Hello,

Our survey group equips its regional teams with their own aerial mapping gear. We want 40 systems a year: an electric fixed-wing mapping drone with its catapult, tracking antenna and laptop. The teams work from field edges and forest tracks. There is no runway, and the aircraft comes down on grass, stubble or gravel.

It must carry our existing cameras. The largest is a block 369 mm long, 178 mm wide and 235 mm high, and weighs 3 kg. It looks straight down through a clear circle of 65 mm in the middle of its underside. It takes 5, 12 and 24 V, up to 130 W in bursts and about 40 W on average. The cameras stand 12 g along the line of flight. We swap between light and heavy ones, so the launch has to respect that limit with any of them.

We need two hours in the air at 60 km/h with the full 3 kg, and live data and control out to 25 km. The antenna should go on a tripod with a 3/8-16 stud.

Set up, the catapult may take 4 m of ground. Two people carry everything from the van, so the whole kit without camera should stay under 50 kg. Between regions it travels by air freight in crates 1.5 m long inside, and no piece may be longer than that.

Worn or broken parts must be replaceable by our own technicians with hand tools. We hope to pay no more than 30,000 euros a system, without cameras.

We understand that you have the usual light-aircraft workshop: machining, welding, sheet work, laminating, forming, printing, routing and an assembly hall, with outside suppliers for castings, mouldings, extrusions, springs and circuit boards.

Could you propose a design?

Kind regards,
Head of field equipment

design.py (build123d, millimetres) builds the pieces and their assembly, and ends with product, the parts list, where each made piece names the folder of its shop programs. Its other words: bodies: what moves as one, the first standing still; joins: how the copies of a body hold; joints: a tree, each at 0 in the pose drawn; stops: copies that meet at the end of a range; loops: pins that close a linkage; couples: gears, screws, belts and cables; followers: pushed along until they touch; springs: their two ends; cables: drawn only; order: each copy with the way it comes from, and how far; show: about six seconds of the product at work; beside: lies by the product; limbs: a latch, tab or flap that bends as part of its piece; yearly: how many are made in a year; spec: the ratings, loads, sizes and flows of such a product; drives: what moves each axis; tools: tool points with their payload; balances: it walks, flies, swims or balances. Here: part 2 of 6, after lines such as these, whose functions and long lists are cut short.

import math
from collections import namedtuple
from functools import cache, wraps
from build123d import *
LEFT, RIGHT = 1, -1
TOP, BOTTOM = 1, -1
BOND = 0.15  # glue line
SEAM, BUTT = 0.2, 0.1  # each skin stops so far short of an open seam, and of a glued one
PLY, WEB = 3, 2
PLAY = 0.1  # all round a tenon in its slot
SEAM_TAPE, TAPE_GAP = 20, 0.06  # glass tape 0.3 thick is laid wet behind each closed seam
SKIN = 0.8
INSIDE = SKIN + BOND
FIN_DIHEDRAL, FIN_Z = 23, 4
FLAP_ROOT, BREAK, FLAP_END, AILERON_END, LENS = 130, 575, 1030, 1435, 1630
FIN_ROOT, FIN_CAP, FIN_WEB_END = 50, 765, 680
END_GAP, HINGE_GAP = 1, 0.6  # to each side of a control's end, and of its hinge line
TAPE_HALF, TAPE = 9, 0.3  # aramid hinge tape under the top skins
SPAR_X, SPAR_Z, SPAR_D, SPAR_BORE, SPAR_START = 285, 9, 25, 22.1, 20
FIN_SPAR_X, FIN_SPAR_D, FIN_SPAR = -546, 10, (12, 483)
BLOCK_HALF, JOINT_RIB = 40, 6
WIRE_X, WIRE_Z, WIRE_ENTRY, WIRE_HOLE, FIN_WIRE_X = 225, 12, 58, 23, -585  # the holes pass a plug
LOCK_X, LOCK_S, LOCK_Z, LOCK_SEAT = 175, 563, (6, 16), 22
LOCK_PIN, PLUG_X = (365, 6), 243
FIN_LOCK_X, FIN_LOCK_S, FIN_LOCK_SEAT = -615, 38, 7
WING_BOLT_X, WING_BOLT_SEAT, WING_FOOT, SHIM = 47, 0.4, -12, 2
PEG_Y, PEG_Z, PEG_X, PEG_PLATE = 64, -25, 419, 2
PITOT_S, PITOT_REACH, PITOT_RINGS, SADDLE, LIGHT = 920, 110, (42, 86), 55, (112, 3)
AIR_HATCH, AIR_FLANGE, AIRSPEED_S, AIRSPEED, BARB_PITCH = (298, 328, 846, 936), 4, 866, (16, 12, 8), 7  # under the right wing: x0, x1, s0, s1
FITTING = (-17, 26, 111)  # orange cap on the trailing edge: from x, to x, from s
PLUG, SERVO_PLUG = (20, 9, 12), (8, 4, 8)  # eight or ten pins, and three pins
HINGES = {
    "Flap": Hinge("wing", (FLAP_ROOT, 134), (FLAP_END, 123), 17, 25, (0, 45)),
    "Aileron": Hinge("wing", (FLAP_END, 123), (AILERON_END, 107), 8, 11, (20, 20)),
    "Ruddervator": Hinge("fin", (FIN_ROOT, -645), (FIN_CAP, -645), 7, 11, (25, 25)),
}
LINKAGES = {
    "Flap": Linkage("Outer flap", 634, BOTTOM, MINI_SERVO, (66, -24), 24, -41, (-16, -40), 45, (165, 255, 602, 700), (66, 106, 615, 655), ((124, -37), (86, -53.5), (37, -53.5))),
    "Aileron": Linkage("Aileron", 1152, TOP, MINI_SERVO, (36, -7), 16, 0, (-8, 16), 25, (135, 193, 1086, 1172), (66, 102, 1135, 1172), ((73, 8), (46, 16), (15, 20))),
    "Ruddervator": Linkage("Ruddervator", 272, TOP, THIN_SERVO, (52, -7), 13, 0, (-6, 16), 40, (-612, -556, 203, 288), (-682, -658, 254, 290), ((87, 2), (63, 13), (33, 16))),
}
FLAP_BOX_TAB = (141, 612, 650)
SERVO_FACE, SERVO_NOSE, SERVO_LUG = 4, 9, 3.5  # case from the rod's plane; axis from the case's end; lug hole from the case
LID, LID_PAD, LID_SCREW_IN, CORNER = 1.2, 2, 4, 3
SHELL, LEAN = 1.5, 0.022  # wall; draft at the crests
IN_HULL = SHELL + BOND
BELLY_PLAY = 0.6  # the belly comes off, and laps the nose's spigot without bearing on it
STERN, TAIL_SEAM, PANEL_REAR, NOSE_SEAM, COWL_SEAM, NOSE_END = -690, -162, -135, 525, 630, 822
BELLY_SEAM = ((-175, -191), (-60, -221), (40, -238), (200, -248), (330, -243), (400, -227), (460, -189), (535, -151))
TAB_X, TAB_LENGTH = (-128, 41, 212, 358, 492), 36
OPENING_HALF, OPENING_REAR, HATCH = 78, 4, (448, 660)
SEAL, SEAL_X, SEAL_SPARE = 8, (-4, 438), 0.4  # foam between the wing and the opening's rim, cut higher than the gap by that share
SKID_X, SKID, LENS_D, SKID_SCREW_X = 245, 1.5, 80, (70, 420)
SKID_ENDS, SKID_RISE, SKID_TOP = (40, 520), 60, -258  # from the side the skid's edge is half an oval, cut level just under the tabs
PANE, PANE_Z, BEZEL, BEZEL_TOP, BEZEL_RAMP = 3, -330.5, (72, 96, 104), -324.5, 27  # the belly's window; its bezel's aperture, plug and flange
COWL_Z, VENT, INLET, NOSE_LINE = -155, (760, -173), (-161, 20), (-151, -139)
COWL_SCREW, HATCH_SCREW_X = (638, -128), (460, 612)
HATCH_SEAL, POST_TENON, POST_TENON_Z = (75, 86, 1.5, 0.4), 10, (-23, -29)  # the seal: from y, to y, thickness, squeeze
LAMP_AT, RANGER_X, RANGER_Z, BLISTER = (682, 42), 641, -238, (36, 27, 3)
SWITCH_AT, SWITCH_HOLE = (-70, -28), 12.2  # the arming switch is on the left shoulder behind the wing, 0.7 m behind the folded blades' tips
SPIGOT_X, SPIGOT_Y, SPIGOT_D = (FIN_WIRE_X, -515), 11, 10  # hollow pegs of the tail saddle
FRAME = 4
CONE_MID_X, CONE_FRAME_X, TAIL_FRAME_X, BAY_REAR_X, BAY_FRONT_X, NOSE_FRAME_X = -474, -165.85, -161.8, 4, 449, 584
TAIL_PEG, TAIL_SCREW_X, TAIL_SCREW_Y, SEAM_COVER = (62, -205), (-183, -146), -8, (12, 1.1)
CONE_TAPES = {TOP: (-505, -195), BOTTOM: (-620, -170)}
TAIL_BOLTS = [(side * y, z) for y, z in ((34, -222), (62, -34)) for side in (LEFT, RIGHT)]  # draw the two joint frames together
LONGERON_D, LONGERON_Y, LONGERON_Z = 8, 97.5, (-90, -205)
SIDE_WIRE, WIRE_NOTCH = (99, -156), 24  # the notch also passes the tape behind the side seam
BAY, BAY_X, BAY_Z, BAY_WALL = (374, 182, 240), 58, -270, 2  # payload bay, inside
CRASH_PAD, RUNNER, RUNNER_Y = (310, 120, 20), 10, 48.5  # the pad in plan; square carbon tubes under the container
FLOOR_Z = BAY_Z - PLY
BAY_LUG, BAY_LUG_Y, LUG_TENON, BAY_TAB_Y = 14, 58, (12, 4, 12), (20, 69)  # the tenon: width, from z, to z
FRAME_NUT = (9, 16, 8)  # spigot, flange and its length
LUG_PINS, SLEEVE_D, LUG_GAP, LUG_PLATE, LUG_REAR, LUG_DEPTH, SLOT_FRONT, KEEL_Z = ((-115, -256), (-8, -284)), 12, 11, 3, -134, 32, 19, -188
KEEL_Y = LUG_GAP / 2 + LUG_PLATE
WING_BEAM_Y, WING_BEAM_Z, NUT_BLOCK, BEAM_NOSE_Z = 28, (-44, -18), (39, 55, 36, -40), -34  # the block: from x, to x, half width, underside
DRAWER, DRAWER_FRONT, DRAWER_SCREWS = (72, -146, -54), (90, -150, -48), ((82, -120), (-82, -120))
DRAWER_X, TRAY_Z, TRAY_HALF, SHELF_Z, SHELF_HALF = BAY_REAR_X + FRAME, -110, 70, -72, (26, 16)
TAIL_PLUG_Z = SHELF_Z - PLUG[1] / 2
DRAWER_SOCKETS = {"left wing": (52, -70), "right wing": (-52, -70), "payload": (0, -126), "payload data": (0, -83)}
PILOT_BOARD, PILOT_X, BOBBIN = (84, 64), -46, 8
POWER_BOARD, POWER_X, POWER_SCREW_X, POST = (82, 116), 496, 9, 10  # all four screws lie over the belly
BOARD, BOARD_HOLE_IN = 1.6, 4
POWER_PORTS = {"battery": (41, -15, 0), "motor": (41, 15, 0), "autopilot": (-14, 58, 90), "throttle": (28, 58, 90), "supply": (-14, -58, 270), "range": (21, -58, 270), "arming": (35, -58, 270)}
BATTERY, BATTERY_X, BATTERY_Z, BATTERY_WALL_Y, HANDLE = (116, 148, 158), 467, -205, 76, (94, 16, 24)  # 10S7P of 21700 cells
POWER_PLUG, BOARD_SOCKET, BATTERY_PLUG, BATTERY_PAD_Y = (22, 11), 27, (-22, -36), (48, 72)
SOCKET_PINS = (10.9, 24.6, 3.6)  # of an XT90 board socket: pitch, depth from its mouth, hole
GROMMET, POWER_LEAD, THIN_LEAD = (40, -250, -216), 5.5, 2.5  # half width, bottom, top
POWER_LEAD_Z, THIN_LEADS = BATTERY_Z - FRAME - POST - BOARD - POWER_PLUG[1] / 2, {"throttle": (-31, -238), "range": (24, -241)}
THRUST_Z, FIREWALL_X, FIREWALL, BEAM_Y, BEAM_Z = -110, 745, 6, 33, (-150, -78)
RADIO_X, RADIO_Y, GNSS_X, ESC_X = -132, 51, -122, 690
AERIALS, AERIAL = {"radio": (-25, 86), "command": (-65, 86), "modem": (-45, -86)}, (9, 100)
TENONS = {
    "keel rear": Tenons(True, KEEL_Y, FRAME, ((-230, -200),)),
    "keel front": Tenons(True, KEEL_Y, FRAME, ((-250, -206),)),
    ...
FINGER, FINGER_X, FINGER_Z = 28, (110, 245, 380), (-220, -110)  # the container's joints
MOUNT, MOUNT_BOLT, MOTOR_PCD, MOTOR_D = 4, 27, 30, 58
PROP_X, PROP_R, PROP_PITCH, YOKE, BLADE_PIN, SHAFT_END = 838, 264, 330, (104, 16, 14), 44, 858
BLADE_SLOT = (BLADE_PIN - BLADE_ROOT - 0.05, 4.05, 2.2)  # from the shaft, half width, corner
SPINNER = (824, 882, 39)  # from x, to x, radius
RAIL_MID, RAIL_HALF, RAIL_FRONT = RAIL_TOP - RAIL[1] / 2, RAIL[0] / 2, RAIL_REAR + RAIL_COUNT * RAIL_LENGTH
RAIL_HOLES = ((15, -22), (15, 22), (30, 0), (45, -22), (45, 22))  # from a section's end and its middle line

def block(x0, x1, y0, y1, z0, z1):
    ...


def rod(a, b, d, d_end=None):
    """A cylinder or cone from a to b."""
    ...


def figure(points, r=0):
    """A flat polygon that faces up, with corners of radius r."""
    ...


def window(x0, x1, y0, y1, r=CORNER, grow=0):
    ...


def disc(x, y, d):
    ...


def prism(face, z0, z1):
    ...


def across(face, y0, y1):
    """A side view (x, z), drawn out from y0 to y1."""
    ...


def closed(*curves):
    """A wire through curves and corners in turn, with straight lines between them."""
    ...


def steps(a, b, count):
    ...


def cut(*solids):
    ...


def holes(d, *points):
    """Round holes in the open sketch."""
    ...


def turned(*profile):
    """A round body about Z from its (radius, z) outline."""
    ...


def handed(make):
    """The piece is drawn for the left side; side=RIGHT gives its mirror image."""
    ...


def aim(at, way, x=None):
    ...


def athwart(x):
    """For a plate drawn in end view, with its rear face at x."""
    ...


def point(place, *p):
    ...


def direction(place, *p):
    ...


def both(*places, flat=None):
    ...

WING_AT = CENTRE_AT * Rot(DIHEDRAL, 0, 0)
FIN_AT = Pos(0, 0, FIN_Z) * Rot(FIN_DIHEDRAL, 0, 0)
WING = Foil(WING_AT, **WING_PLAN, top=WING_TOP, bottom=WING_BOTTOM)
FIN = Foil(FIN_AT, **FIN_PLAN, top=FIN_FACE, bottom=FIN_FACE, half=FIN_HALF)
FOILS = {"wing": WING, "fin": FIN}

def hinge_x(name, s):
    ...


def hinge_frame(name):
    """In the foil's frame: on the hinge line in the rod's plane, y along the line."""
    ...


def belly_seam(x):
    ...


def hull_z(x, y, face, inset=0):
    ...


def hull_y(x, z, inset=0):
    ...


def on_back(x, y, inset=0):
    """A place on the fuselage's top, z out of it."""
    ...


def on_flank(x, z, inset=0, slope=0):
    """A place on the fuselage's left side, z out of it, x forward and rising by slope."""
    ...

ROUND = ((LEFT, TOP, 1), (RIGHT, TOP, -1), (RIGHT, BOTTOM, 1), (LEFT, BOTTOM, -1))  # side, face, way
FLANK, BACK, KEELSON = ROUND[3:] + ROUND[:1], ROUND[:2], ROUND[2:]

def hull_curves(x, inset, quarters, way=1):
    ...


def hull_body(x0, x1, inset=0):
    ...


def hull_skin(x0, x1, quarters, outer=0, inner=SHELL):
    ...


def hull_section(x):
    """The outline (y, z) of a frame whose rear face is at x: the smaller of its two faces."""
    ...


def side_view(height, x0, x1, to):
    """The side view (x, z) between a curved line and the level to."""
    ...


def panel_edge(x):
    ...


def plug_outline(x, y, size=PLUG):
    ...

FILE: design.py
def joint_rib_holes(pin_d):
    """The ways through both ribs at the wing's break."""
    bore = lambda x, z, d: rod((x, BREAK - 40, z), (x, BREAK + 40, z), d)
    return [bore(SPAR_X, SPAR_Z, SPAR_D + 0.2), bore(*LOCK_PIN, pin_d), bore(212, 13, 22), bore(328, 9, 26), across(plug_outline(PLUG_X, WIRE_Z), BREAK - 40, BREAK + 40)]


@handed
def make_end_rib():
    """Closes the centre panel; the outer panel's tongue is screwed into its boss."""
    rear, face = hinge_x("Flap", BREAK) + HINGES["Flap"].web, BREAK - 0.1
    with BuildPart() as rib:
        add([across(WING.section(BREAK, rear), face - JOINT_RIB, face), across(WING.section(BREAK, LOCK_X - 14, LOCK_X + 14, INSIDE + 0.1), LOCK_S - 13, face - 1)])
        cut(*joint_rib_holes(6.2), block(LOCK_X - 9.2, LOCK_X + 9.2, LOCK_S - 10, BREAK, LOCK_Z[0] - 0.4, LOCK_Z[1]))
        cut(rod((LOCK_X, LOCK_S, LOCK_SEAT), (LOCK_X, LOCK_S, 50), 8.4), rod((LOCK_X, LOCK_S, LOCK_Z[0]), (LOCK_X, LOCK_S, 50), 4.5))
    return rib.part


@handed
def make_root_rib():
    """Closes the outer panel, and carries its locking tongue."""
    rear, face = hinge_x("Flap", BREAK) + HINGES["Flap"].web, BREAK + 0.1
    with BuildPart() as rib:
        add([across(WING.section(face + JOINT_RIB, rear), face, face + JOINT_RIB), prism(window(LOCK_X - 9, LOCK_X + 9, LOCK_S - 8, BREAK + 5), *LOCK_Z)])
        cut(*joint_rib_holes(6.05), rod((LOCK_X, LOCK_S, 0), (LOCK_X, LOCK_S, 20), 5))
    return rib.part


@handed
def make_tip_lens():
    """The clear wing tip over the navigation light."""
    with BuildPart() as lens:
        add([WING.body(LENS, WING.span - 0.4, count=7), across(WING.section(LENS + 1, LIGHT[0] - 16, LIGHT[0] + 24), LENS - 10, LENS + 1)])
        cut(rod((LIGHT[0], LENS - 11, LIGHT[1]), (LIGHT[0], LENS - 2, LIGHT[1]), 3.2))
    return lens.part


@handed
def make_trailing_cap():
    """Guards the corner of the trailing edge at the flap's root."""
    x0, x1, s0 = FITTING
    s1 = FLAP_ROOT - END_GAP
    crest = lambda x: (x, (s0 + s1) / 2, WING.height(x, s0, TOP) + 2)
    with BuildPart() as cap:
        add([WING.inlay(window(x0, x1, s0, s1, 2), (TOP, -2.2), (BOTTOM, -2)), rod(crest(x0 + 6), crest(x1 - 3), 5, 13)])
        cut(WING.room(s0 - 5, s1 + 5))
    return cap.part


@handed
def make_probe_fairing():
    """A saddle on the leading edge; the right one carries the pitot probe."""
    nose = WING.edges(PITOT_S)[0]
    with BuildPart() as fairing:
        add(WING.body(PITOT_S - 16, PITOT_S + 16, -1.6))
        add(prism(figure([(nose + 9, PITOT_S - 13), (nose + 9, PITOT_S + 13), (nose - SADDLE, PITOT_S + 10), (nose - SADDLE + 12, PITOT_S), (nose - SADDLE, PITOT_S - 10)], 2), -40, 40), mode=Mode.INTERSECT)
        add(rod((nose - 4, PITOT_S, 0.5), (nose + 12, PITOT_S, 0.5), 13, 9))
        cut(block(nose - SADDLE - 1, nose - SADDLE / 2, PITOT_S - 20, PITOT_S + 20, -40, 0))
        cut(WING.room(PITOT_S - 20, PITOT_S + 20), rod((nose - 9, PITOT_S, 0.5), (nose + 20, PITOT_S, 0.5), 6.1))
    return fairing.part


AIR_HATCH_X = sum(AIR_HATCH[:2]) / 2
AIR_SCREWS = [Vector(AIR_HATCH_X, s, WING.height(AIR_HATCH_X, s, BOTTOM, -LID_PAD)) for s in (AIR_HATCH[2] + LID_SCREW_IN, AIR_HATCH[3] - LID_SCREW_IN)]
AIRSPEED_AT = Vector(AIR_HATCH_X, AIRSPEED_S, WING.height(AIR_HATCH_X, AIRSPEED_S, BOTTOM) + 1.5)


@handed
def make_air_hatch_frame():
    """Bonded into the bottom skin behind the pitot probe, whose two nipples lie over its opening"""
    (x0, x1, s0, s1), inward, top = AIR_HATCH, Vector(0, 0, 1), (BOTTOM, 0, 3)
    with BuildPart() as frame:
        add([WING.inlay(window(*AIR_HATCH), (BOTTOM, 0), (BOTTOM, 0, 2)), WING.inlay(window(*AIR_HATCH, grow=AIR_FLANGE), (BOTTOM, INSIDE), top)])
        add([rod(p + inward * 4, p + inward * 9, 6) for p in AIR_SCREWS])
        cut(prism(window(x0 + 2, x1 - 2, s0 + 2 * LID_SCREW_IN, s1 - 2 * LID_SCREW_IN), -30, 30), *[rod(p, p + inward * 7.5, 1.75) for p in AIR_SCREWS])
    return frame.part


@handed
def make_air_hatch():
    """The airspeed sensor sits on it and comes out with it, so that both hoses can be drained or renewed"""
    (x, s, z), (length, width, _), inward = AIRSPEED_AT, AIRSPEED, Vector(0, 0, 1)
    with BuildPart() as hatch:
        add(WING.inlay(window(*AIR_HATCH), (BOTTOM, -0.02), (BOTTOM, -LID)))
        add([WING.inlay(window(x - length / 2, x + length / 2, s - width / 2, s + width / 2, 2), (BOTTOM, -0.6), (BOTTOM, 0, 4)), *[rod(p, p + inward * 1.4, 5.6) for p in AIR_SCREWS]])
        cut(block(x - length, x + length, s - width, s + width, z, 30), *[rod(p - inward, p + inward * 5, 2.5) for p in AIR_SCREWS])
    return hatch.part


@cache
def make_fin_root_rib():
    face = FIN_ROOT + 0.1
    with BuildPart() as rib:
        add([across(FIN.section(face + JOINT_RIB, hinge_x("Ruddervator", 0) + HINGES["Ruddervator"].web), face, face + JOINT_RIB), prism(window(FIN_LOCK_X - 8, FIN_LOCK_X + 8, FIN_LOCK_S - 8, face + 5), -3, 3)])
        cut(*[rod((x, 0, 0), (x, 90, 0), d) for x, d in ((FIN_SPAR_X, FIN_SPAR_D + 0.2), (-510, 12))], across(plug_outline(FIN_WIRE_X, 0, SERVO_PLUG), 0, 90))
        cut(rod((FIN_LOCK_X, FIN_LOCK_S, -9), (FIN_LOCK_X, FIN_LOCK_S, 9), 2.3))
    return rib.part


@cache
def make_fin_tip():
    with BuildPart() as tip:
        add([FIN.body(FIN_CAP, FIN.span - 0.3, count=7), across(FIN.section(FIN_CAP + 1, FIN.axis + 6, FIN.axis + 28), FIN_CAP - 10, FIN_CAP + 1)])
    return tip.part


@cache
def make_tail_saddle():
    """The V that both fins plug into; its pegs reach into the tail cone."""
    with BuildPart() as saddle:
        add(FIN.body(-8, FIN_ROOT - 0.1).moved(FIN_AT))
        add(block(STERN, 0, 0, 90, -40, 90), mode=Mode.INTERSECT)
        cut(hull_body(STERN - 9, -440, -0.15))
        add([rod((x, SPIGOT_Y, -6), (x, SPIGOT_Y, FIN_Z + 5), SPIGOT_D) for x in SPIGOT_X])
        cut(*[s.moved(FIN_AT) for s in (
            rod((FIN_SPAR_X, FIN_SPAR[0] - 0.2, 0), (FIN_SPAR_X, 60, 0), FIN_SPAR_D + 0.2), rod((-510, 22, 0), (-510, 60, 0), 12),
            rod((FIN_WIRE_X, 9, 0), (FIN_WIRE_X, FIN_ROOT - SERVO_PLUG[2], 0), 10), across(plug_outline(FIN_WIRE_X, 0, SERVO_PLUG), FIN_ROOT - 12, 60),
            block(FIN_LOCK_X - 8.2, FIN_LOCK_X + 8.2, FIN_LOCK_S - 9, 60, -3.3, 3),
            rod((FIN_LOCK_X, FIN_LOCK_S, FIN_LOCK_SEAT), (FIN_LOCK_X, FIN_LOCK_S, 30), 6.4), rod((FIN_LOCK_X, FIN_LOCK_S, 0), (FIN_LOCK_X, FIN_LOCK_S, 30), 3.2))])
        cut(rod((FIN_WIRE_X, SPIGOT_Y, -9), (FIN_WIRE_X, SPIGOT_Y, FIN_Z + 6), 7))
        mirror(about=Plane.XZ)
    return saddle.part


# ======== Servo boxes and linkages
def link_foil(name):
    return FOILS[HINGES[name].foil]


def servo_frame(name):
    """In the foil's frame: on the servo's shaft in the rod's plane, z toward the lid."""
    link = LINKAGES[name]
    return hinge_frame(name) * Pos(link.axis[0], 0, link.axis[1]) * Rot(0 if link.out == TOP else 180, 0, 0)


def servo_lugs(case):
    return [(x, -SERVO_FACE - case[1] / 2) for x in (-SERVO_NOSE - SERVO_LUG, case[0] - SERVO_NOSE + SERVO_LUG)]


def lid_screws(name):
    """Each lid screw's seat in the foil's frame."""
    link = LINKAGES[name]
    x0, x1, s0, s1 = link.box
    return [Vector(x, s, link_foil(name).height(x, s, link.out, -LID_PAD)) for x in (x0 + LID_SCREW_IN, x1 - LID_SCREW_IN) for s in (s0 + LID_SCREW_IN, s1 - LID_SCREW_IN)]


def box_inlet(name):
    """Where the servo's socket sits in the inboard wall of its box."""
    link, x = LINKAGES[name], FIN_WIRE_X if name == "Ruddervator" else LINKAGES[name].box[1] - 18
    return Vector(x, link.box[2], point(servo_frame(name), 0, 0, 0).Z if name == "Ruddervator" else WIRE_Z - 1)


@handed
def make_servo_box(name):
    """Bonded through both skins; its floor shows on the face away from the rod."""
    link, foil = LINKAGES[name], link_foil(name)
    (x0, x1, s0, s1), floor, out = link.box, -link.out, Vector(0, 0, link.out)
    room = window(x0 + 1.5, x1 - 1.5, s0 + 1.5, s1 - 1.5, 0).cut(*[block(p.X - 3.2, p.X + 3.2, p.Y - 3.2, p.Y + 3.2, -1, 1) for p in lid_screws(name)]).face()
    with BuildPart() as box:
        add(foil.inlay(window(*link.box), (link.out, 0), (floor, -0.3)))
        if name == "Flap":
            add(foil.inlay(window(FLAP_BOX_TAB[0], x0 + 6, *FLAP_BOX_TAB[1:]), (TOP, -0.35), (TOP, SKIN - 0.05)))
        cut(foil.inlay(room, (link.out, 0, 9 * link.out), (floor, 1.2)))
        for x, y in servo_lugs(link.case):
            seat, down = point(servo_frame(name), x, y, -1), direction(servo_frame(name), 0, 0, -1)
            add(rod(seat, seat + down * abs(foil.height(seat.X, seat.Y, floor, 0.5) - seat.Z), 6))
            cut(rod(seat - down, seat + down * 5.5, 1.75))
        inlet = plug_outline(box_inlet(name).X, box_inlet(name).Z, SERVO_PLUG)
        add(across(plug_outline(box_inlet(name).X, box_inlet(name).Z, [size + 3 for size in SERVO_PLUG]), s0 + 1, s0 + 5))
        cut(*[rod(p, p - out * 7.5, 1.75) for p in lid_screws(name)], across(inlet, s0 - 1, s0 + 6))
    return box.part


@handed
def make_servo_lid(name):
    """With a wedge-shaped hood over the servo's arm."""
    link, foil = LINKAGES[name], link_foil(name)
    (nose, shoulder, mouth), out, outline = link.hood, link.out, window(*link.box)
    deep = link.axis[1]
    outer = figure([nose, shoulder, (mouth[0] - 5, mouth[1]), (mouth[0] - 5, deep), (nose[0], deep)])
    inner = figure([(nose[0] - 6, nose[1]), (shoulder[0] - 0.3, shoulder[1] - out * LID), (mouth[0] - 9, mouth[1] - out * LID), (mouth[0] - 9, deep), (nose[0] - 6, deep)])
    with BuildPart() as lid:
        add([across(outer, -6.5, 6.5).moved(hinge_frame(name)), *[rod(p, p - Vector(0, 0, 5 * out), 5.6) for p in lid_screws(name)]])
        add(foil.inlay(window(*link.box, grow=-0.2), (out, -0.6), (out, 0, 40 * out)), mode=Mode.INTERSECT)
        add(foil.inlay(outline, (out, -0.02), (out, -LID)))
        cut(across(inner, -5.3, 5.3).moved(hinge_frame(name)), *[rod(p + Vector(0, 0, 5), p - Vector(0, 0, 5), 2.5) for p in lid_screws(name)])
    return lid.part


@handed
def make_horn(name):
    """A block bonded through the control, with the blade that the rod pulls."""
    link, foil, frame = LINKAGES[name], link_foil(name), hinge_frame(name)
    (x0, x1, s0, s1), (px, pz), out = link.patch, link.horn, link.out
    local = lambda x, face, inset: (x - frame.position.X, foil.height(x, link.s, face, inset) - frame.position.Z)
    front, rear = local(x1 - 2, out, 1), local(x0 + 4, out, 1)
    blade = figure([front, (px + 2.4, pz - 1.5 * out), (px - 1.5, pz + 2.4 * out), rear])
    with BuildPart() as horn:
        add(foil.inlay(window(*link.patch), (TOP, -0.3), (BOTTOM, -0.3)))
        add([s.moved(frame) for s in (across(blade, -1, 1), rod((px, -1, pz), (px, 1, pz), 6))])
        if out == TOP:  # buttress
            add(across(figure([front, (px - 4.5, pz - 5), (rear[0] + 5, rear[1])]), -4, 4).moved(frame))
        cut(rod((px, -5, pz), (px, 5, pz), 2.2).moved(frame))
        if name != "Ruddervator":  # cored out along the span
            cut(across(figure([(x, foil.height(x, s1, face, 2.5)) for x, face in ((x0 + 3, BOTTOM), (x1 - 3, BOTTOM), (x1 - 3, TOP), (x0 + 3, TOP))], 1.5), s0 - 1, s1 + 1))
    return horn.part


def link_places(name):
    """Left side: the servo's case and arm, and the rod's two ends with x along the rod."""
    link, at = LINKAGES[name], link_foil(name).at
    case, frame = at * servo_frame(name), at * hinge_frame(name)
    arm = case * Rot(0, link.swing, 0)
    a, b, axis = point(arm, 0, 0, link.arm), point(frame, link.horn[0], 0, link.horn[1]), direction(frame, 0, 1, 0)
    return case, arm, aim(a, (b - a).cross(axis), b - a), aim(b, (a - b).cross(axis), a - b)


def rod_place(name):
    _, _, a, b = link_places(name)
    return aim((a.position + b.position) / 2, b.position - a.position) * Pos(0, 0, LINKAGES[name].rod / 2)


# ======== Fuselage
def opening(grow=0):
    """The fuselage's open back under wing and hatch, in plan."""
    return window(OPENING_REAR, HATCH[1], -OPENING_HALF, OPENING_HALF, 24, grow)


def tail_screw_hole(k):
    return disc(TAIL_SCREW_X[k], TAIL_SCREW_Y, 4.6)


def tail_screw_place(k, inset=0):
    return on_back(TAIL_SCREW_X[k], TAIL_SCREW_Y) * Pos(0, 0, -inset)


def tab_place(x):
    return on_flank(x, belly_seam(x), SHELL + 0.05, belly_seam(x + 0.5) - belly_seam(x - 0.5))


def tab_slots():
    """In side view: the slots along the belly's rim that the tabs snap into."""
    slot = window(-TAB_LENGTH / 2, TAB_LENGTH / 2, -8.5, -3, 1.6)
    return [slot.moved(Pos(x, belly_seam(x)) * Rot(0, 0, math.degrees(math.atan(belly_seam(x + 0.5) - belly_seam(x - 0.5))))) for x in TAB_X]


def flank_cuts():
    """In side view: what the long panel and the belly take from the fuselage's side."""
    return [side_view(lambda x: panel_edge(x) - SEAM, PANEL_REAR - SEAM, NOSE_SEAM + 9, 30), side_view(lambda x: belly_seam(x) + SEAM, TAIL_SEAM - 9, NOSE_SEAM + 9, -360)]


def deck_cut():
    return side_view(lambda x: panel_edge(x) + SEAM, PANEL_REAR - 9, NOSE_SEAM + 9, -220)


def bezel_hole():
    return disc(SKID_X, 0, BEZEL[1] + 2 * SEAM)


def belly_cuts():
    """In side view and in plan."""
    rim = side_view(lambda x: belly_seam(x) - SEAM, TAIL_SEAM - 9, NOSE_SEAM + 9, -100)
    return [rim, *tab_slots()], [bezel_hole(), window(TAIL_SEAM - 9, SLOT_FRONT, -LUG_GAP / 2, LUG_GAP / 2, 2, 0.5)]


def skid_outline():
    """In plan."""
    (x0, z0), (x1, z1) = [(x, hull_z(x, 0, BOTTOM, -BOND)) for x in SKID_ENDS]
    half = []
    for t in steps(0, math.pi, 19)[1:-1]:
        angle = math.pi * (1 - math.cos(t)) / 2
        share = (1 - math.cos(angle)) / 2
        x = x0 + (x1 - x0) * share
        half.append((x, hull_y(x, z0 + (z1 - z0) * share + SKID_RISE * math.sin(angle), -BOND), 0))
    return Face(Wire([Edge.make_spline([(x0, 0, 0), *[(x, -y, 0) for x, y, _ in half], (x1, 0, 0), *half[::-1]], periodic=True)]))


@cache
def make_flank(side):
    with BuildPart() as skin:
        add(hull_skin(TAIL_SEAM + SEAM, NOSE_SEAM - SEAM, FLANK))
        cut(*[across(outline, -9, 150) for outline in flank_cuts()])
        split(bisect_by=Plane.ZX.offset(BUTT))
        if side == RIGHT:
            mirror(about=Plane.XZ, mode=Mode.REPLACE)
            cut(prism(tail_screw_hole(1), -20, 20))
    return skin.part


@cache
def make_tail_cone(side):
    with BuildPart() as skin:
        add(hull_skin(STERN, TAIL_SEAM - SEAM, FLANK))
        split(bisect_by=Plane.ZX.offset(BUTT))
        cut(*[rod((x, SPIGOT_Y, -8), (x, SPIGOT_Y, 20), SPIGOT_D + 0.3) for x in SPIGOT_X])
        if side == RIGHT:
            mirror(about=Plane.XZ, mode=Mode.REPLACE)
            cut(prism(tail_screw_hole(0), -20, 20))
    return skin.part


@cache
def make_deck():
    """Both long side panels, and the back that joins them behind the wing."""
    with BuildPart() as skin:
        add(hull_skin(PANEL_REAR + SEAM, NOSE_SEAM - SEAM, BACK))
        cut(across(deck_cut(), -150, 150), prism(opening(), -80, 20), bore(on_flank(*SWITCH_AT), SWITCH_HOLE, 6))
    return skin.part


@cache
def make_belly():
    sides, plan = belly_cuts()
    with BuildPart() as skin:
        add(hull_skin(TAIL_SEAM + SEAM, NOSE_SEAM - SEAM, KEELSON))
        cut(*[across(outline, -150, 150) for outline in sides], *[prism(outline, -360, -230) for outline in plan], *[bore(skid_screw_place(x), 6.6, 5) for x in SKID_SCREW_X])
    return skin.part


@cache
def make_skid():
    """The wear plate that it lands on; only its two screws hold it, so that it can be renewed."""
    with BuildPart() as skin:
        add(hull_skin(SKID_ENDS[0] - 9, SKID_ENDS[1] + 9, KEELSON, -SKID - BOND, -BOND))
        add(prism(skid_outline(), -360, SKID_TOP), mode=Mode.INTERSECT)
        cut(prism(bezel_hole(), -360, -270), *[bore(skid_screw_place(x), 6.6, 5) for x in SKID_SCREW_X])
    return skin.part


@cache
def make_bezel():
    """Shuts the lens hole with a flat pane, and lies flush with the skid. A ramp leads up to the pane all round, so that no edge digs in. The crash pad backs it"""
    (aperture, plug, flange), seat = BEZEL, LENS_D / 2 + BOND
    within = lambda d, inset: prism(disc(SKID_X, 0, d), -345, BEZEL_TOP).intersect(hull_body(SKID_X - flange, SKID_X + flange, inset)).solid()
    foot = PANE_Z - 20 * math.tan(math.radians(BEZEL_RAMP))
    with BuildPart() as bezel:
        add([within(plug, -SKID - BOND), within(flange, IN_HULL)])
        cut(turned((0, foot), (seat + 20, foot), (seat, PANE_Z), (seat, PANE_Z + PANE), (aperture / 2, PANE_Z + PANE), (aperture / 2, FLOOR_Z), (0, FLOOR_Z)).moved(Pos(SKID_X, 0, 0) * Rot(0, 0, 90)))
    return bezel.part


def skid_screw_place(x, lift=0):
    """On the belly's outside, z out of it."""
    z = lambda x: hull_z(x, 0, BOTTOM)
    return aim((x, 0, z(x)), (z(x + 0.5) - z(x - 0.5), 0, -1), (1, 0, z(x + 0.5) - z(x - 0.5))) * Pos(0, 0, lift)


@handed
def make_side_tape():
    """Behind the long panel's lower and rear seams, so that deck and flank carry shear as one wall"""
    half, front = SEAM_TAPE / 2, BAY_FRONT_X - 2
    band = side_view(lambda x: panel_edge(x) - half, PANEL_REAR - half, front, 20).cut(side_view(lambda x: panel_edge(x) + half, PANEL_REAR + half, front + 9, 30)).face()
    with BuildPart() as tape:
        add(hull_skin(TAIL_SEAM + SEAM, NOSE_SEAM - SEAM, FLANK, SHELL + TAPE_GAP, SHELL + TAPE_GAP + TAPE))
        add(across(band, WING_BEAM_Y + FRAME + 2, 150), mode=Mode.INTERSECT)
    return tape.part


@cache
def make_cone_tape(face):
    """Behind a seam between the tail cone's halves"""
    with BuildPart() as tape:
        add(hull_skin(STERN, TAIL_SEAM - SEAM, BACK if face == TOP else KEELSON, SHELL + TAPE_GAP, SHELL + TAPE_GAP + TAPE))
        add(prism(window(*CONE_TAPES[face], -SEAM_TAPE / 2, SEAM_TAPE / 2, 0), -300, 20), mode=Mode.INTERSECT)
    return tape.part


@cache
def make_seam_cover():
    """Lies across the tail seam, under the two screws."""
    rim, thick = SEAM_COVER
    with BuildPart() as cover:
        add(hull_skin(TAIL_SCREW_X[0] - 2 * rim, TAIL_SCREW_X[1] + 2 * rim, BACK, -thick, -0.03))
        add(prism(window(*TAIL_SCREW_X, TAIL_SCREW_Y, TAIL_SCREW_Y, 0, rim), -20, 20), mode=Mode.INTERSECT)
        cut(*[prism(tail_screw_hole(k), -20, 20) for k in (0, 1)])
    return cover.part


@cache
def make_belly_tab():
    """Bonded inside the fuselage's side (y down, z outward); its barb snaps into the belly, which places it while the glue sets."""
    profile = [(-11, -0.6), (0, 0), (3.2, -0.1), (3.2, 1.25), (6, 1.15), (8, -0.3), (11, -0.9), (11, -2.8), (-11, -3)]
    with BuildPart() as tab:
        with BuildSketch(Plane.YZ):
            add(figure(profile))
        extrude(amount=TAB_LENGTH / 2 - 2, both=True)
    return tab.part

@cache
def make_stern_cap():
    with BuildPart() as cap:
        add(Solid.make_loft([closed(*hull_curves(STERN, inset, ROUND)).moved(Pos(-dx, 0, 0)) for inset, dx in ((0, 0.2), (1.4, 3), (5, 5))]))
        add(Solid.extrude(Face(closed(*hull_curves(STERN, SHELL + 0.08, ROUND))).moved(Pos(-1, 0, 0)), (8, 0, 0)))
    return cap.part


@cache
def nose_wall():
    bores = [rod((NOSE_END - depth, 0, z), (NOSE_END + 9, 0, z), d) for depth, z, d in ((9, THRUST_Z, MOTOR_D + 8), (45, *INLET))]
    return hull_body(NOSE_SEAM + SEAM, NOSE_END).cut(hull_body(NOSE_SEAM - 4, NOSE_END - 2, SHELL), *bores).solid()


def cowl_screw_place():
    return on_flank(*COWL_SCREW)


def hatch_screw_place(k):
    return aim((HATCH_SCREW_X[k], 0, hull_z(HATCH_SCREW_X[k], 0, TOP) + 0.02), (hull_z(HATCH_SCREW_X[k] - 0.5, 0, TOP) - hull_z(HATCH_SCREW_X[k] + 0.5, 0, TOP), 0, 1))


def bore(place, d, depth, above=3):
    return rod(point(place, 0, 0, above), point(place, 0, 0, -depth), d)


@cache
def make_nose():
    """Bonded to its frame, with a spigot that slips into the fuselage, a cooling inlet, slots under the cowl, and a well in a blister for the range finder."""
    x, z = COWL_SCREW
    wall = lambda x, inset: hull_y(x, z + 6, inset)
    lug = figure([(x - 20, wall(x - 20, 0.8)), (COWL_SEAM - 1, wall(COWL_SEAM - 1, 0.8)), (COWL_SEAM - 1, wall(COWL_SEAM - 1, SHELL + 0.1)), (x + 7, wall(x + 7, SHELL + 0.1)), (x + 7, wall(x + 7, 12)), (x - 8, wall(x - 8, 12))])
    spigot = hull_body(NOSE_SEAM - 12, NOSE_SEAM + 2, IN_HULL).fuse(hull_body(NOSE_SEAM + 1, NOSE_SEAM + 7, 0.8))
    line = figure([(NOSE_SEAM - 1, NOSE_LINE[0] - 0.4), (COWL_SEAM + 1, NOSE_LINE[1] - 0.4), (COWL_SEAM + 1, NOSE_LINE[1] + 0.4), (NOSE_SEAM - 1, NOSE_LINE[0] + 0.4)])
    blister = Face(Wire([Edge.make_ellipse(*BLISTER[:2], Plane(origin=(RANGER_X, 0, 0)))]))
    with BuildPart() as nose:
        add(nose_wall())
        add(spigot.cut(hull_body(NOSE_SEAM - 14, NOSE_SEAM + 9, 4.5), block(NOSE_SEAM - 20, NOSE_SEAM + 20, -HATCH_SEAL[1] - 1, HATCH_SEAL[1] + 1, -60, 0)))
        cut(block(NOSE_SEAM - 14, NOSE_SEAM + SEAM, -150, 150, -360, BELLY_SEAM[-1][1]).cut(hull_body(NOSE_SEAM - 16, NOSE_SEAM + 4, SHELL + BELLY_PLAY)))
        add(hull_skin(RANGER_X - 45, RANGER_X + 45, KEELSON, -BLISTER[2], 0.6).intersect(prism(blister, -300, -200)).solid())
        cut(across(line, -150, 150).cut(hull_body(NOSE_SEAM - 4, COWL_SEAM + 4, 0.4)))
        cut(block(COWL_SEAM - SEAM, 900, -150, 150, COWL_Z - SEAM, 50), prism(opening(), -80, 20))
        cut(across(figure([(COWL_SEAM, VENT[1]), (VENT[0], COWL_Z), (COWL_SEAM, COWL_Z)]), -150, 150))
        add([prism(lug, z - 6, z + 6), prism(lug, z - 6, z + 6).mirror(Plane.XZ)])
        add(block(RANGER_X - 10, RANGER_X + 10, -24, 24, -300, RANGER_Z + 14).intersect(hull_body(RANGER_X - 15, RANGER_X + 15, 0.8)).solid())
        cut(block(RANGER_X - 7.6, RANGER_X + 7.6, -21.1, 21.1, RANGER_Z, -200), prism(window(RANGER_X - 6, RANGER_X + 6, -18, 18), -300, -200))
        cut(*[bore(place, 2.3, 12) for place in both(cowl_screw_place())])
    return nose.part


@cache
def make_cowl():
    with BuildPart() as cowl:
        add(nose_wall())
        add(block(COWL_SEAM + SEAM, 900, -150, 150, COWL_Z + SEAM, 50), mode=Mode.INTERSECT)
        cut(prism(opening(), -80, 20), bore(on_back(*LAMP_AT), SWITCH_HOLE, 6), *[bore(place, 3.2, 5) for place in both(cowl_screw_place())])
    return cowl.part


@cache
def make_hatch():
    """Over the battery."""
    with BuildPart() as hatch:
        add(hull_skin(HATCH[0], HATCH[1] + 5, BACK))
        add(prism(opening(-2 * SEAM), -90, 20), mode=Mode.INTERSECT)
        cut(*[bore(hatch_screw_place(k), 4.5, 5) for k in (0, 1)])
    return hatch.part


def seal_edge(x, y, face, share=0.55):
    """The foam is squeezed by 29 %; that share of its spare height stands in the wing, and the rest in the deck."""
    deck, wing = hull_z(x, y, TOP), point(WING_AT, x, y, WING.height(min(x, WING.edges(y)[0]), y, BOTTOM)).Z
    spare = SEAL_SPARE * (wing - deck)
    return wing + share * spare if face == TOP else deck - (1 - share) * spare


@cache
def make_side_seal():
    """In side view."""
    y, xs = OPENING_HALF + SEAL / 2, steps(SEAL_X[0], SEAL_X[1] + SEAL, 24)
    with BuildPart() as seal:
        with BuildSketch():
            add(Face(closed(*[Edge.make_spline([(x, seal_edge(x, y, face), 0) for x in xs[::-face]]) for face in (BOTTOM, TOP)])))
        extrude(amount=SEAL)
    return seal.part


@cache
def make_end_seal(x):
    """In end view, from one side seal to the other."""
    ys = steps(-OPENING_HALF, OPENING_HALF, 13)
    with BuildPart() as seal:
        with BuildSketch():
            add(figure([(y, seal_edge(x + SEAL / 2, abs(y), face, 0.07 if x == SEAL_X[0] else 0.8)) for face in (BOTTOM, TOP) for y in ys[::-face]]))
        extrude(amount=SEAL)
    return seal.part


@handed
def make_hatch_seal(under):
    """Stuck under the rim of deck or nose, beside the battery; the hatch presses its bead"""
    inner, outer, thick, squeeze = HATCH_SEAL
    x0, x1 = {"deck": (BAY_FRONT_X + FRAME + PEG_PLATE + 0.5, NOSE_SEAM - SEAM), "nose": (NOSE_SEAM + SEAM, NOSE_FRAME_X - 0.5)}[under]
    strip = lambda a, b, y: hull_skin(x0, x1, BACK[:1], a, b).intersect(block(x0 - 1, x1 + 1, inner, y, -60, 0)).solid()
    with BuildPart() as seal:
        add([strip(SHELL + 0.05, SHELL + thick, outer), strip(SHELL - squeeze, SHELL + thick / 2, OPENING_HALF - 1)])
    return seal.part


def post_tenon(k, grow=0):
    """In end view."""
    return window(-POST_TENON / 2, POST_TENON / 2, POST_TENON_Z[k] - POST_TENON / 2, POST_TENON_Z[k] + POST_TENON / 2, 0, grow)


@cache
def make_hatch_post(k):
    """Bonded into the front of a frame; the hatch is screwed onto it."""
    frame, place = (BAY_FRONT_X, NOSE_FRAME_X)[k], hatch_screw_place(k)
    top = lambda x: hull_z(x, 0, TOP, SHELL + 0.2)
    x, end = frame + FRAME + PEG_PLATE * (k == 0) + 0.05, HATCH_SCREW_X[k] + 6
    with BuildPart() as post:
        add(across(figure([(x, top(x)), (end, top(end)), (end, top(end) - 13), (x, top(x) - 26)]), -8, 8))
        add(prism(post_tenon(k), PLAY, x - frame + 0.5).moved(athwart(frame)))
        cut(bore(place, 5, 10))
    return post.part


def frame_windows(half, *levels, r=12):
    add([window(-half, half, z0, z1, r) for z0, z1 in levels], mode=Mode.SUBTRACT)


def plug_window(z, y=0, size=PLUG):
    add(plug_outline(y, z, size), mode=Mode.SUBTRACT)


def slots(*names):
    """For these tenons, on both sides of the open frame's middle."""
    for upright_plate, at, thick, spans in (TENONS[name] for name in names):
        for (y0, y1), z in (((at, at + thick), span) if upright_plate else (span, (at, at + thick)) for span in spans):
            add([window(*sorted((side * y0, side * y1)), *z, 0, PLAY) for side in (LEFT, RIGHT)], mode=Mode.SUBTRACT)


def tenons(name, shoulder, through):
    """On the open plate's edge; through: the frame's thickness, negative at the rear. Their ends are chamfered to find the slots."""
    upright_plate, _, _, spans = TENONS[name]
    way = math.copysign(1, through)
    root, end = shoulder - way, shoulder + through - way * PLAY
    for a, b in spans + tuple((-b, -a) for a, b in spans) * (not upright_plate):
        add(figure([(root, a), (end - way, a), (end, a + 1), (end, b - 1), (end - way, b), (root, b)]))


def bay_frame_cuts():
    """What both frames of the payload bay have: the longerons' holes, the cables' notches, and the slots of the container's lugs."""
    (y, z), (width, low, high) = SIDE_WIRE, LUG_TENON
    peg_holes(LONGERON_D + 0.1, LONGERON_Y, *LONGERON_Z)
    for side in (LEFT, RIGHT):
        add(window(*sorted((side * (y - 5), side * 130)), z - WIRE_NOTCH / 2, z + WIRE_NOTCH / 2, 4), mode=Mode.SUBTRACT)
        add(window(side * BAY_LUG_Y - width / 2, side * BAY_LUG_Y + width / 2, BAY_Z + low, BAY_Z + high, 0, PLAY), mode=Mode.SUBTRACT)


def peg_holes(d, y, *levels):
    holes(d, *[(side * y, z) for side in (LEFT, RIGHT) for z in levels])


@cache
def make_cone_mid_frame():
    with BuildPart() as frame:
        with BuildSketch():
            add(hull_section(CONE_MID_X))
            add(window(-99, 99, *[hull_z(CONE_MID_X, 0, face, IN_HULL + 1.2) for face in (BOTTOM, TOP)], 0), mode=Mode.INTERSECT)  # flats for the tapes
            frame_windows(30, (-88, -16), r=20)
        extrude(amount=FRAME)
    return frame.part


@cache
def make_joint_frame(x):
    """One of the two frames that meet at the tail cone's seam."""
    with BuildPart() as frame:
        with BuildSketch():
            add(hull_section(x))
            add([window(*sorted((side * y, side * 78)), *z, 14) for side in (LEFT, RIGHT) for y, z in ((34, (-98, -52)), (16, (-176, -124)))], mode=Mode.SUBTRACT)
            add(window(TAIL_SCREW_Y - 9, TAIL_SCREW_Y + 9, -16, 10, 0, BOND), mode=Mode.SUBTRACT)
            holes(FRAME_NUT[0] + 2 * PLAY if x == CONE_FRAME_X else 4.5, *TAIL_BOLTS)
            if x == TAIL_FRAME_X:
                slots("keel rear", "keel deck", "wing beam", "tray", "shelf rear")
            plug_window(TAIL_PLUG_Z)
            peg_holes(8.05 if x == CONE_FRAME_X else 8.2, *TAIL_PEG)
        extrude(amount=FRAME)
    return frame.part


@cache
def make_tail_tongue():
    """Ties the top of the tail cone to the fuselage."""
    with BuildPart() as tongue:
        add(block(TAIL_SCREW_X[0] - 9, TAIL_SCREW_X[1] + 9, TAIL_SCREW_Y - 9, TAIL_SCREW_Y + 9, -16, 10))
        add(hull_body(-200, -130, SHELL + 0.08), mode=Mode.INTERSECT)
        cut(*[bore(tail_screw_place(k), 5, 10) for k in (0, 1)])
    return tongue.part


@cache
def make_bay_rear_frame():
    """A straight driver reaches the tail's four screws through its round holes."""
    with BuildPart() as frame:
        with BuildSketch():
            add(hull_section(BAY_REAR_X))
            frame_windows(DRAWER[0], DRAWER[1:], r=6)
            bay_frame_cuts()
            slots("keel front", "keel deck")
            add([window(*sorted((side * WING_BEAM_Y, side * (WING_BEAM_Y + FRAME))), *WING_BEAM_Z, 0, PLAY) for side in (LEFT, RIGHT)], mode=Mode.SUBTRACT)
            add(window(-LUG_GAP / 2, LUG_GAP / 2, -320, LUG_PINS[1][1], 0, 0.5), mode=Mode.SUBTRACT)
            holes(FRAME_NUT[0] + 2 * PLAY, *DRAWER_SCREWS)
            holes(14, *TAIL_BOLTS[2:])
            peg_holes(44, 45, -226)
        extrude(amount=FRAME)
    return frame.part


@cache
def make_bay_front_frame():
    with BuildPart() as frame:
        with BuildSketch():
            add(hull_section(BAY_FRONT_X))
            frame_windows(BATTERY_PAD_Y[0], (-192, -44), r=18)
            frame_windows(42, (-290, -216))
            bay_frame_cuts()
            slots("battery tray", "battery wall")
            add(post_tenon(0, PLAY), mode=Mode.SUBTRACT)
            peg_holes(6.2, PEG_Y, PEG_Z)
        extrude(amount=FRAME)
    return frame.part


@cache
def make_peg_plate():
    """Bonded on the bay's front frame; the wing's pegs bear in its reamed holes"""
    with BuildPart() as plate:
        with BuildSketch():
            add(hull_section(BAY_FRONT_X + FRAME))
            add(window(-PEG_Y - 12, PEG_Y + 12, PEG_Z - 12, 20, 4), mode=Mode.INTERSECT)
            add(post_tenon(0, PLAY), mode=Mode.SUBTRACT)
            peg_holes(6.05, PEG_Y, PEG_Z)
        extrude(amount=PEG_PLATE)
    return plate.part


@cache
def make_nose_frame():
    """The battery's forward stop. It shuts the vented motor room off from the fuselage."""
    with BuildPart() as frame:
        with BuildSketch():
            add(hull_section(NOSE_FRAME_X))
            frame_windows(GROMMET[0], GROMMET[1:], r=6)
            plug_window(*BATTERY_PLUG[::-1], POWER_PLUG)
            slots("battery tray", "battery wall", "beam rear", "controller shelf")
            add(post_tenon(1, PLAY), mode=Mode.SUBTRACT)
        extrude(amount=FRAME)
    return frame.part


def between(rear, front):
    """From the front face of one frame to the rear face of the next."""
    return rear + FRAME + 0.05, front - 0.05


def board_holes(size, x=0):
    along, half = (side / 2 - BOARD_HOLE_IN for side in size)
    return [(x + dx, y) for dx in (-along, POWER_SCREW_X if size == POWER_BOARD else along) for y in (-half, half)]


@cache
def make_drawer_front():
    """Carries the sockets of wing and payload, within reach from above"""
    half, low, high = DRAWER_FRONT
    with BuildPart() as front:
        with BuildSketch():
            add(window(-half, half, low, high, 6))
            slots("tray", "shelf front")
            for y, z in DRAWER_SOCKETS.values():
                plug_window(z, y)
            holes(4.5, *DRAWER_SCREWS)
        extrude(amount=PLY)
    return front.part


@cache
def make_avionics_tray():
    """Bonded into the drawer's front; its rear tenons slide dry into the tail frame."""
    x0, x1 = between(TAIL_FRAME_X, DRAWER_X)
    with BuildPart() as tray:
        with BuildSketch():
            add(window(x0, x1, -TRAY_HALF, TRAY_HALF, 0))
            tenons("tray", x0, -FRAME), tenons("tray", x1, PLY)
            add([window(-70, -14, *sorted((side * 55, side * 90)), 6) for side in (LEFT, RIGHT)] + [window(PILOT_X - 26, PILOT_X + 26, -18, 18, 8)], mode=Mode.SUBTRACT)
            holes(3.4, *board_holes(PILOT_BOARD, PILOT_X))
        extrude(amount=PLY)
    return tray.part


@cache
def make_receiver_shelf():
    """The drawer's upper floor, narrow over the autopilot's screws. The tail's socket hangs under its rear end."""
    (x0, x1), (wide, narrow), step = between(TAIL_FRAME_X, DRAWER_X), SHELF_HALF, GNSS_X + 26
    with BuildPart() as shelf:
        with BuildSketch():
            add([window(x0, step, -wide, wide, 0), window(x0, x1, -narrow, narrow, 0)])
            tenons("shelf rear", x0, -FRAME), tenons("shelf front", x1, PLY)
        extrude(amount=PLY)
    return shelf.part


@cache
def make_battery_tray():
    (x0, x1), middle = between(BAY_FRONT_X, NOSE_FRAME_X), BATTERY_X + BATTERY[0] / 2
    with BuildPart() as tray:
        with BuildSketch():
            add(window(x0, x1, -BATTERY_WALL_Y + 0.05, BATTERY_WALL_Y - 0.05, 0))
            tenons("battery tray", x0, -FRAME), tenons("battery tray", x1, FRAME)
            add([window(middle - 14, middle + 14, side * BATTERY_WALL_Y - 3, side * BATTERY_WALL_Y + 3, 1) for side in (LEFT, RIGHT)], mode=Mode.SUBTRACT)
        extrude(amount=FRAME)
    return tray.part


@cache
def make_battery_wall():
    x0, x1 = between(BAY_FRONT_X, NOSE_FRAME_X)
    with BuildPart() as wall:
        with BuildSketch():
            add(window(x0, x1, BATTERY_Z - FRAME, -85, 0))
            tenons("battery wall", x0, -FRAME), tenons("battery wall", x1, FRAME)
            add(window(x0 + 20, x1 - 20, BATTERY_Z + 20, -105, 14), mode=Mode.SUBTRACT)
        extrude(amount=PLY)
    return wall.part


@cache
def make_motor_beam():
    x0, x1 = between(NOSE_FRAME_X, FIREWALL_X)
    with BuildPart() as beam:
        with BuildSketch():
            add(figure([(x0, BEAM_Z[0] - 30), (x1, BEAM_Z[0]), (x1, BEAM_Z[1]), (x0, BEAM_Z[1] + 20)]))
            tenons("beam rear", x0, -FRAME), tenons("beam front", x1, FIREWALL)
            holes(44, (x0 + 42, THRUST_Z - 2))
            holes(36, (x0 + 104, THRUST_Z))
        extrude(amount=PLY)
    return beam.part


@cache
def make_controller_shelf():
    x0, x1 = between(NOSE_FRAME_X, FIREWALL_X)
    with BuildPart() as shelf:
        with BuildSketch():
            add(window(x0, x1, -BEAM_Y + 0.05, BEAM_Y - 0.05, 0))
            tenons("controller shelf", x0, -FRAME), tenons("controller shelf", x1, FIREWALL)
            holes(26, (NOSE_FRAME_X + 26, 0))
        extrude(amount=PLY)
    return shelf.part


MOUNT_BOLTS = [(a * MOUNT_BOLT, b * MOUNT_BOLT) for a in (-1, 1) for b in (-1, 1)]
MOTOR_BOLTS = [(MOTOR_PCD / 2, 0), (0, MOTOR_PCD / 2), (-MOTOR_PCD / 2, 0), (0, -MOTOR_PCD / 2)]
FIREWALL_AT = Pos(0, 0, THRUST_Z) * athwart(FIREWALL_X)
MOTOR_AT = FIREWALL_AT * Pos(0, 0, FIREWALL + MOUNT)
PROP_AT = Pos(0, 0, THRUST_Z) * athwart(PROP_X)


@cache
def make_firewall():
    half = BEAM_Y + PLY
    with BuildPart() as wall:
        with BuildSketch():
            add(window(-half, half, BEAM_Z[0], THRUST_Z + MOUNT_BOLT + 11))
            slots("beam front", "controller shelf")
            holes(44, (0, THRUST_Z))
            holes(4.5, *[(y, THRUST_Z + z) for y, z in MOUNT_BOLTS])
        extrude(amount=FIREWALL)
    return wall.part


@cache
def make_motor_mount():
    """A cross between motor and firewall."""
    with BuildPart() as mount:
        with BuildSketch():
            Circle(25)
            for angle in (45, -45):
                SlotCenterToCenter(2 * MOUNT_BOLT * math.sqrt(2), 13, rotation=angle)
            fillet([v for v in vertices() if abs(Vector(v).length - 25) < 0.01 and abs(v.Y) > 1], 4)
            holes(12, (0, 0))
            holes(4.5, *MOUNT_BOLTS, *MOTOR_BOLTS)
        extrude(amount=MOUNT)
    return mount.part


@cache
def make_yoke():
    """Holds the two blades; z is the shaft, x the blades' line."""
    (length, width, high), (root, half, r) = YOKE, BLADE_SLOT
    with BuildPart() as yoke:
        Box(length, width, high)
        cut(*[prism(window(*sorted((side * root, side * length)), -half, half, r), -high, high) for side in (-1, 1)])
        cut(rod((0, 0, -high), (0, 0, high), 8.05), rod((8, 0, -high), (8, 0, high), 3.1), *[rod((x, -width, 0), (x, width, 0), 4.2) for x in (-BLADE_PIN, BLADE_PIN)])
    return yoke.part


@cache
def make_spinner():
    """z is the shaft, zero in the propeller's plane."""
    z0, z1, r = SPINNER[0] - PROP_X, SPINNER[1] - PROP_X, SPINNER[2]
    seat = SHAFT_END - PROP_X
    with BuildPart() as spinner:
        with BuildSketch(Plane.XZ):
            add(Face(closed(Edge.make_three_point_arc((r, z0, 0), (r * 0.7, z0 + 32, 0), (4.5, z1, 0)), (3.2, z1, 0), (3.2, seat + 8, 0), (1.7, seat + 8, 0), (1.7, seat, 0), (5, seat, 0),
                            Edge.make_three_point_arc((5, z1 - 2.6, 0), (r * 0.7 - 1.6, z0 + 31.4, 0), (r - 1.6, z0, 0)))))
        revolve(axis=Axis.Z)
        cut(*[across(window(*sorted((side * 20, side * 60)), z0 - 9, YOKE[2] / 2 + 0.5, 0), -YOKE[1] / 2 - 0.5, YOKE[1] / 2 + 0.5) for side in (-1, 1)])
    return spinner.part


@cache
def make_wing_beam():
    """In side view. It lies under the deck from the tail frame, and reaches on through the bay's rear frame to the wing bolt"""
    (x0, x1), (low, high), (rear, front, _, under) = between(TAIL_FRAME_X, BAY_REAR_X), WING_BEAM_Z, NUT_BLOCK
    back = [(x, hull_z(x, WING_BEAM_Y + FRAME, TOP, IN_HULL)) for x in steps(x0, x1, 5)]
    nose = [(front - 1, high), (front, high - 1), (front, BEAM_NOSE_Z + 1), (front - 1, BEAM_NOSE_Z), (rear, BEAM_NOSE_Z), (rear, under)]
    with BuildPart() as beam:
        with BuildSketch():
            add(figure([*back, (x1, high), *nose, (DRAWER_X + 4, low), (x0, low)]))
            tenons("wing beam", x0, -FRAME)
        extrude(amount=FRAME)
    return beam.part


@cache
def make_wing_nut_block():
    """Slides onto the noses of the two wing beams, up to their shoulders; the wing bolt goes into it."""
    (rear, front, half, under), top = NUT_BLOCK, WING_FOOT - SHIM
    with BuildPart() as part:
        add(block(rear + 0.05, front, -half, half, under, top))
        cut(*[block(rear, front + 1, side * (WING_BEAM_Y - PLAY), side * (WING_BEAM_Y + FRAME + PLAY), BEAM_NOSE_Z - PLAY, WING_BEAM_Z[1] + PLAY) for side in (LEFT, RIGHT)])
        cut(rod((WING_BOLT_X, 0, top + 1), (WING_BOLT_X, 0, top - 40), 7))
    return part.part


def keel_edge(x):
    return hull_z(x, KEEL_Y + FRAME, BOTTOM, SHELL + 0.4)


@cache
def make_lug_plate():
    """In side view. Bonded to a keel's inner face"""
    xs = steps(LUG_REAR, BAY_REAR_X - 0.05, 5)
    with BuildPart() as plate:
        with BuildSketch():
            add(figure([(x, keel_edge(x)) for x in xs] + [(x, keel_edge(x) + LUG_DEPTH) for x in (xs[-1], xs[0])]))
            holes(6, *LUG_PINS)
        extrude(amount=LUG_PLATE)
    return plate.part


@cache
def make_keel():
    """One on each side of the launch horn's slot, tenoned into two frames and bonded under the keel deck"""
    x0, x1 = between(TAIL_FRAME_X, BAY_REAR_X)
    with BuildPart() as keel:
        with BuildSketch():
            add(figure([(x1, KEEL_Z), (x0, KEEL_Z), *[(x, keel_edge(x)) for x in steps(x0, x1, 5)]]))
            tenons("keel rear", x0, -FRAME), tenons("keel front", x1, FRAME)
            add([window(x - 9, x + 9 + 20 * k, z - 40, z + 9, 8) for k, (x, z) in enumerate(LUG_PINS)], mode=Mode.SUBTRACT)  # for the bolts' heads and nuts
        extrude(amount=FRAME)
    return keel.part


@cache
def make_keel_deck():
    """Leads the catapult's thrust from the keel into both flanks"""
    x0, x1 = between(TAIL_FRAME_X, BAY_REAR_X)
    edge = [(x, min(hull_y(x, z, IN_HULL) for z in (KEEL_Z, KEEL_Z + FRAME))) for x in steps(x0, x1, 9)]
    with BuildPart() as deck:
        with BuildSketch():
            add(figure(edge + [(x, -y) for x, y in edge[::-1]]))
            tenons("keel deck", x0, -FRAME), tenons("keel deck", x1, FRAME)
            holes(50, *[(x, side * 48) for x in (-118, -46) for side in (LEFT, RIGHT)])
            holes(AERIAL[0] + 2 * PLAY, *AERIALS.values())
        extrude(amount=FRAME)
    return deck.part


@cache
def make_battery_pad():
    """Behind the battery, against the launch"""
    with BuildPart() as pad:
        with BuildSketch():
            add(window(*BATTERY_PAD_Y, BATTERY_Z + 5, BATTERY_Z + BATTERY[2] - 5))
        extrude(amount=BATTERY_X - BAY_FRONT_X - FRAME)
    return pad.part


@cache
def make_grommet():
    """Takes the leads through the nose frame"""
    half, low, high = GROMMET
    with BuildPart() as grommet:
        with BuildSketch():
            add(window(-half, half, low, high, 6, -0.02))
            holes(POWER_LEAD + 0.3, *[(y + dy, POWER_LEAD_Z) for _, y, _ in (POWER_PORTS["battery"], POWER_PORTS["motor"]) for dy in (-POWER_LEAD, POWER_LEAD)])
            holes(THIN_LEAD + 0.5, *THIN_LEADS.values())
        extrude(amount=FRAME)
    return grommet.part


BAY_SCREWS = [(x, side * BAY_LUG_Y) for x in (BAY_REAR_X + FRAME + 0.05 + BAY_LUG / 2, BAY_FRONT_X - 0.05 - BAY_LUG / 2) for side in (LEFT, RIGHT)]


@cache
def make_bay_lug():
    """Tenoned into a frame, with an M4 insert for one of the container's screws."""
    width, low, high = LUG_TENON
    with BuildPart() as lug:
        Box(BAY_LUG, 24, 20, align=(Align.CENTER, Align.CENTER, Align.MIN))
        chamfer(edges().filter_by(Axis.X).group_by(Axis.Z)[-1], 5)
        add(block(PLAY - FRAME - BAY_LUG / 2, 0, -width / 2, width / 2, low, high))
        cut(rod((0, 0, -1), (0, 0, 11), 5))
    return lug.part


@cache
def make_frame_nut():
    """Its spigot sits in a frame, and its flange bears on the frame's back. The M4 insert goes in from behind"""
    spigot, flange, long = FRAME_NUT
    with BuildPart() as nut:
        add(turned((2.25, FRAME - PLAY), (spigot / 2 - 0.5, FRAME - PLAY), (spigot / 2, FRAME - PLAY - 0.5), (spigot / 2, 0), (flange / 2, 0), (flange / 2, -3), (5.5, -long), (2.5, -long), (2.5, 6 - long), (2.25, 6 - long)))
    return nut.part


def finger(at, grow=0):
    return at - FINGER / 2 - grow, at + FINGER / 2 + grow


@cache
def make_container_floor():
    x0, x1, half = BAY_X - BAY_WALL, BAY_X + BAY[0] + BAY_WALL, BAY[1] / 2 + BAY_WALL
    with BuildPart() as floor:
        with BuildSketch():
            add([window(x0, x1, -half, half, 0)] + [window(BAY_SCREWS[0][0] - 6.5, BAY_SCREWS[-1][0] + 6.5, *sorted(side * y for y in BAY_TAB_Y), 4) for side in (LEFT, RIGHT)])
            add([window(*finger(x), y, y + BAY_WALL, 0, PLAY) for x in FINGER_X for y in (-half, half - BAY_WALL)], mode=Mode.SUBTRACT)
            add([window(x, x + BAY_WALL, *finger(0), 0, PLAY) for x in (x0, x1 - BAY_WALL)], mode=Mode.SUBTRACT)
            holes(LENS_D + 0.2, (SKID_X, 0))
            holes(4.5, *BAY_SCREWS)
            holes(5.5, *[(SKID_X + dx, y) for dx in (-150, -75, 75, 150) for y in (-70, 70)])  # for the payload's screws
        extrude(amount=PLY)
    return floor.part


@cache
def make_container_side():
    with BuildPart() as side:
        with BuildSketch():
            add(window(BAY_X - BAY_WALL, BAY_X + BAY[0] + BAY_WALL, BAY_Z, BAY_Z + BAY[2] - 12, 0))
            add([window(*finger(x), FLOOR_Z + PLAY, BAY_Z + 1, 0) for x in FINGER_X])
            add([window(x, x + BAY_WALL, *finger(z), 0, PLAY) for x in (BAY_X - BAY_WALL, BAY_X + BAY[0]) for z in FINGER_Z], mode=Mode.SUBTRACT)
            add([window(BAY_X + 22 + k * 116, BAY_X + 120 + k * 116, BAY_Z + 110, BAY_Z + 205, 14) for k in range(3)], mode=Mode.SUBTRACT)
        extrude(amount=BAY_WALL)
    return side.part


@cache
def make_container_end():
    with BuildPart() as end:
        with BuildSketch():
            add(window(-BAY[1] / 2, BAY[1] / 2, BAY_Z, BAY_Z + BAY[2] - 12, 0))
            frame_windows(60, (BAY_Z + 110, BAY_Z + 205), r=14)
            add([window(*finger(0), FLOOR_Z + PLAY, BAY_Z + 1, 0)])
            add([window(*sorted((side * (BAY[1] / 2 - 1), side * (BAY[1] / 2 + BAY_WALL))), *finger(z), 0) for side in (LEFT, RIGHT) for z in FINGER_Z])
        extrude(amount=BAY_WALL)
    return end.part


@cache
def make_crash_pad():
    """EPP, bonded into the belly over the skid. It fills the room up to the container's floor and runners, and its hole is the lens hood"""
    length, width, corner = CRASH_PAD
    with BuildPart() as pad:
        add(prism(window(SKID_X - length / 2, SKID_X + length / 2, -width / 2, width / 2, corner), -350, FLOOR_Z))
        add(hull_body(SKID_X - length / 2 - 9, SKID_X + length / 2 + 9, IN_HULL), mode=Mode.INTERSECT)
        cut(prism(disc(SKID_X, 0, BEZEL[2] + 1), -360, BEZEL_TOP))
        cut(prism(disc(SKID_X, 0, LENS_D + 2), -360, 0), *[block(0, 500, side * (RUNNER_Y - RUNNER / 2 - 0.5), side * width, FLOOR_Z - RUNNER, 0) for side in (LEFT, RIGHT)])
    return pad.part


@cache
def make_board(size):
    with BuildPart() as board:
        with BuildSketch():
            Rectangle(*size)
            holes(3.2, *board_holes(size))
            if size == POWER_BOARD:
                pitch, depth, pin = SOCKET_PINS
                holes(pin, *[(x - depth, y + side * pitch / 2) for x, y, _ in (POWER_PORTS["battery"], POWER_PORTS["motor"]) for side in (-1, 1)])
        extrude(amount=BOARD)
    return board.part


@cache
def make_board_post():
    with BuildPart() as post:
        add(turned((1.15, 0), (6, 0), (6, 1.5), (3.5, 3), (3.5, POST), (1.15, POST)))
    return post.part


# ======== Catapult
def rail_holes(end, way):
    """(x, z) of the five screws at the end of a section, which runs on from there that way."""
    return [(end + way * dx, RAIL_MID + dz) for dx, dz in RAIL_HOLES]
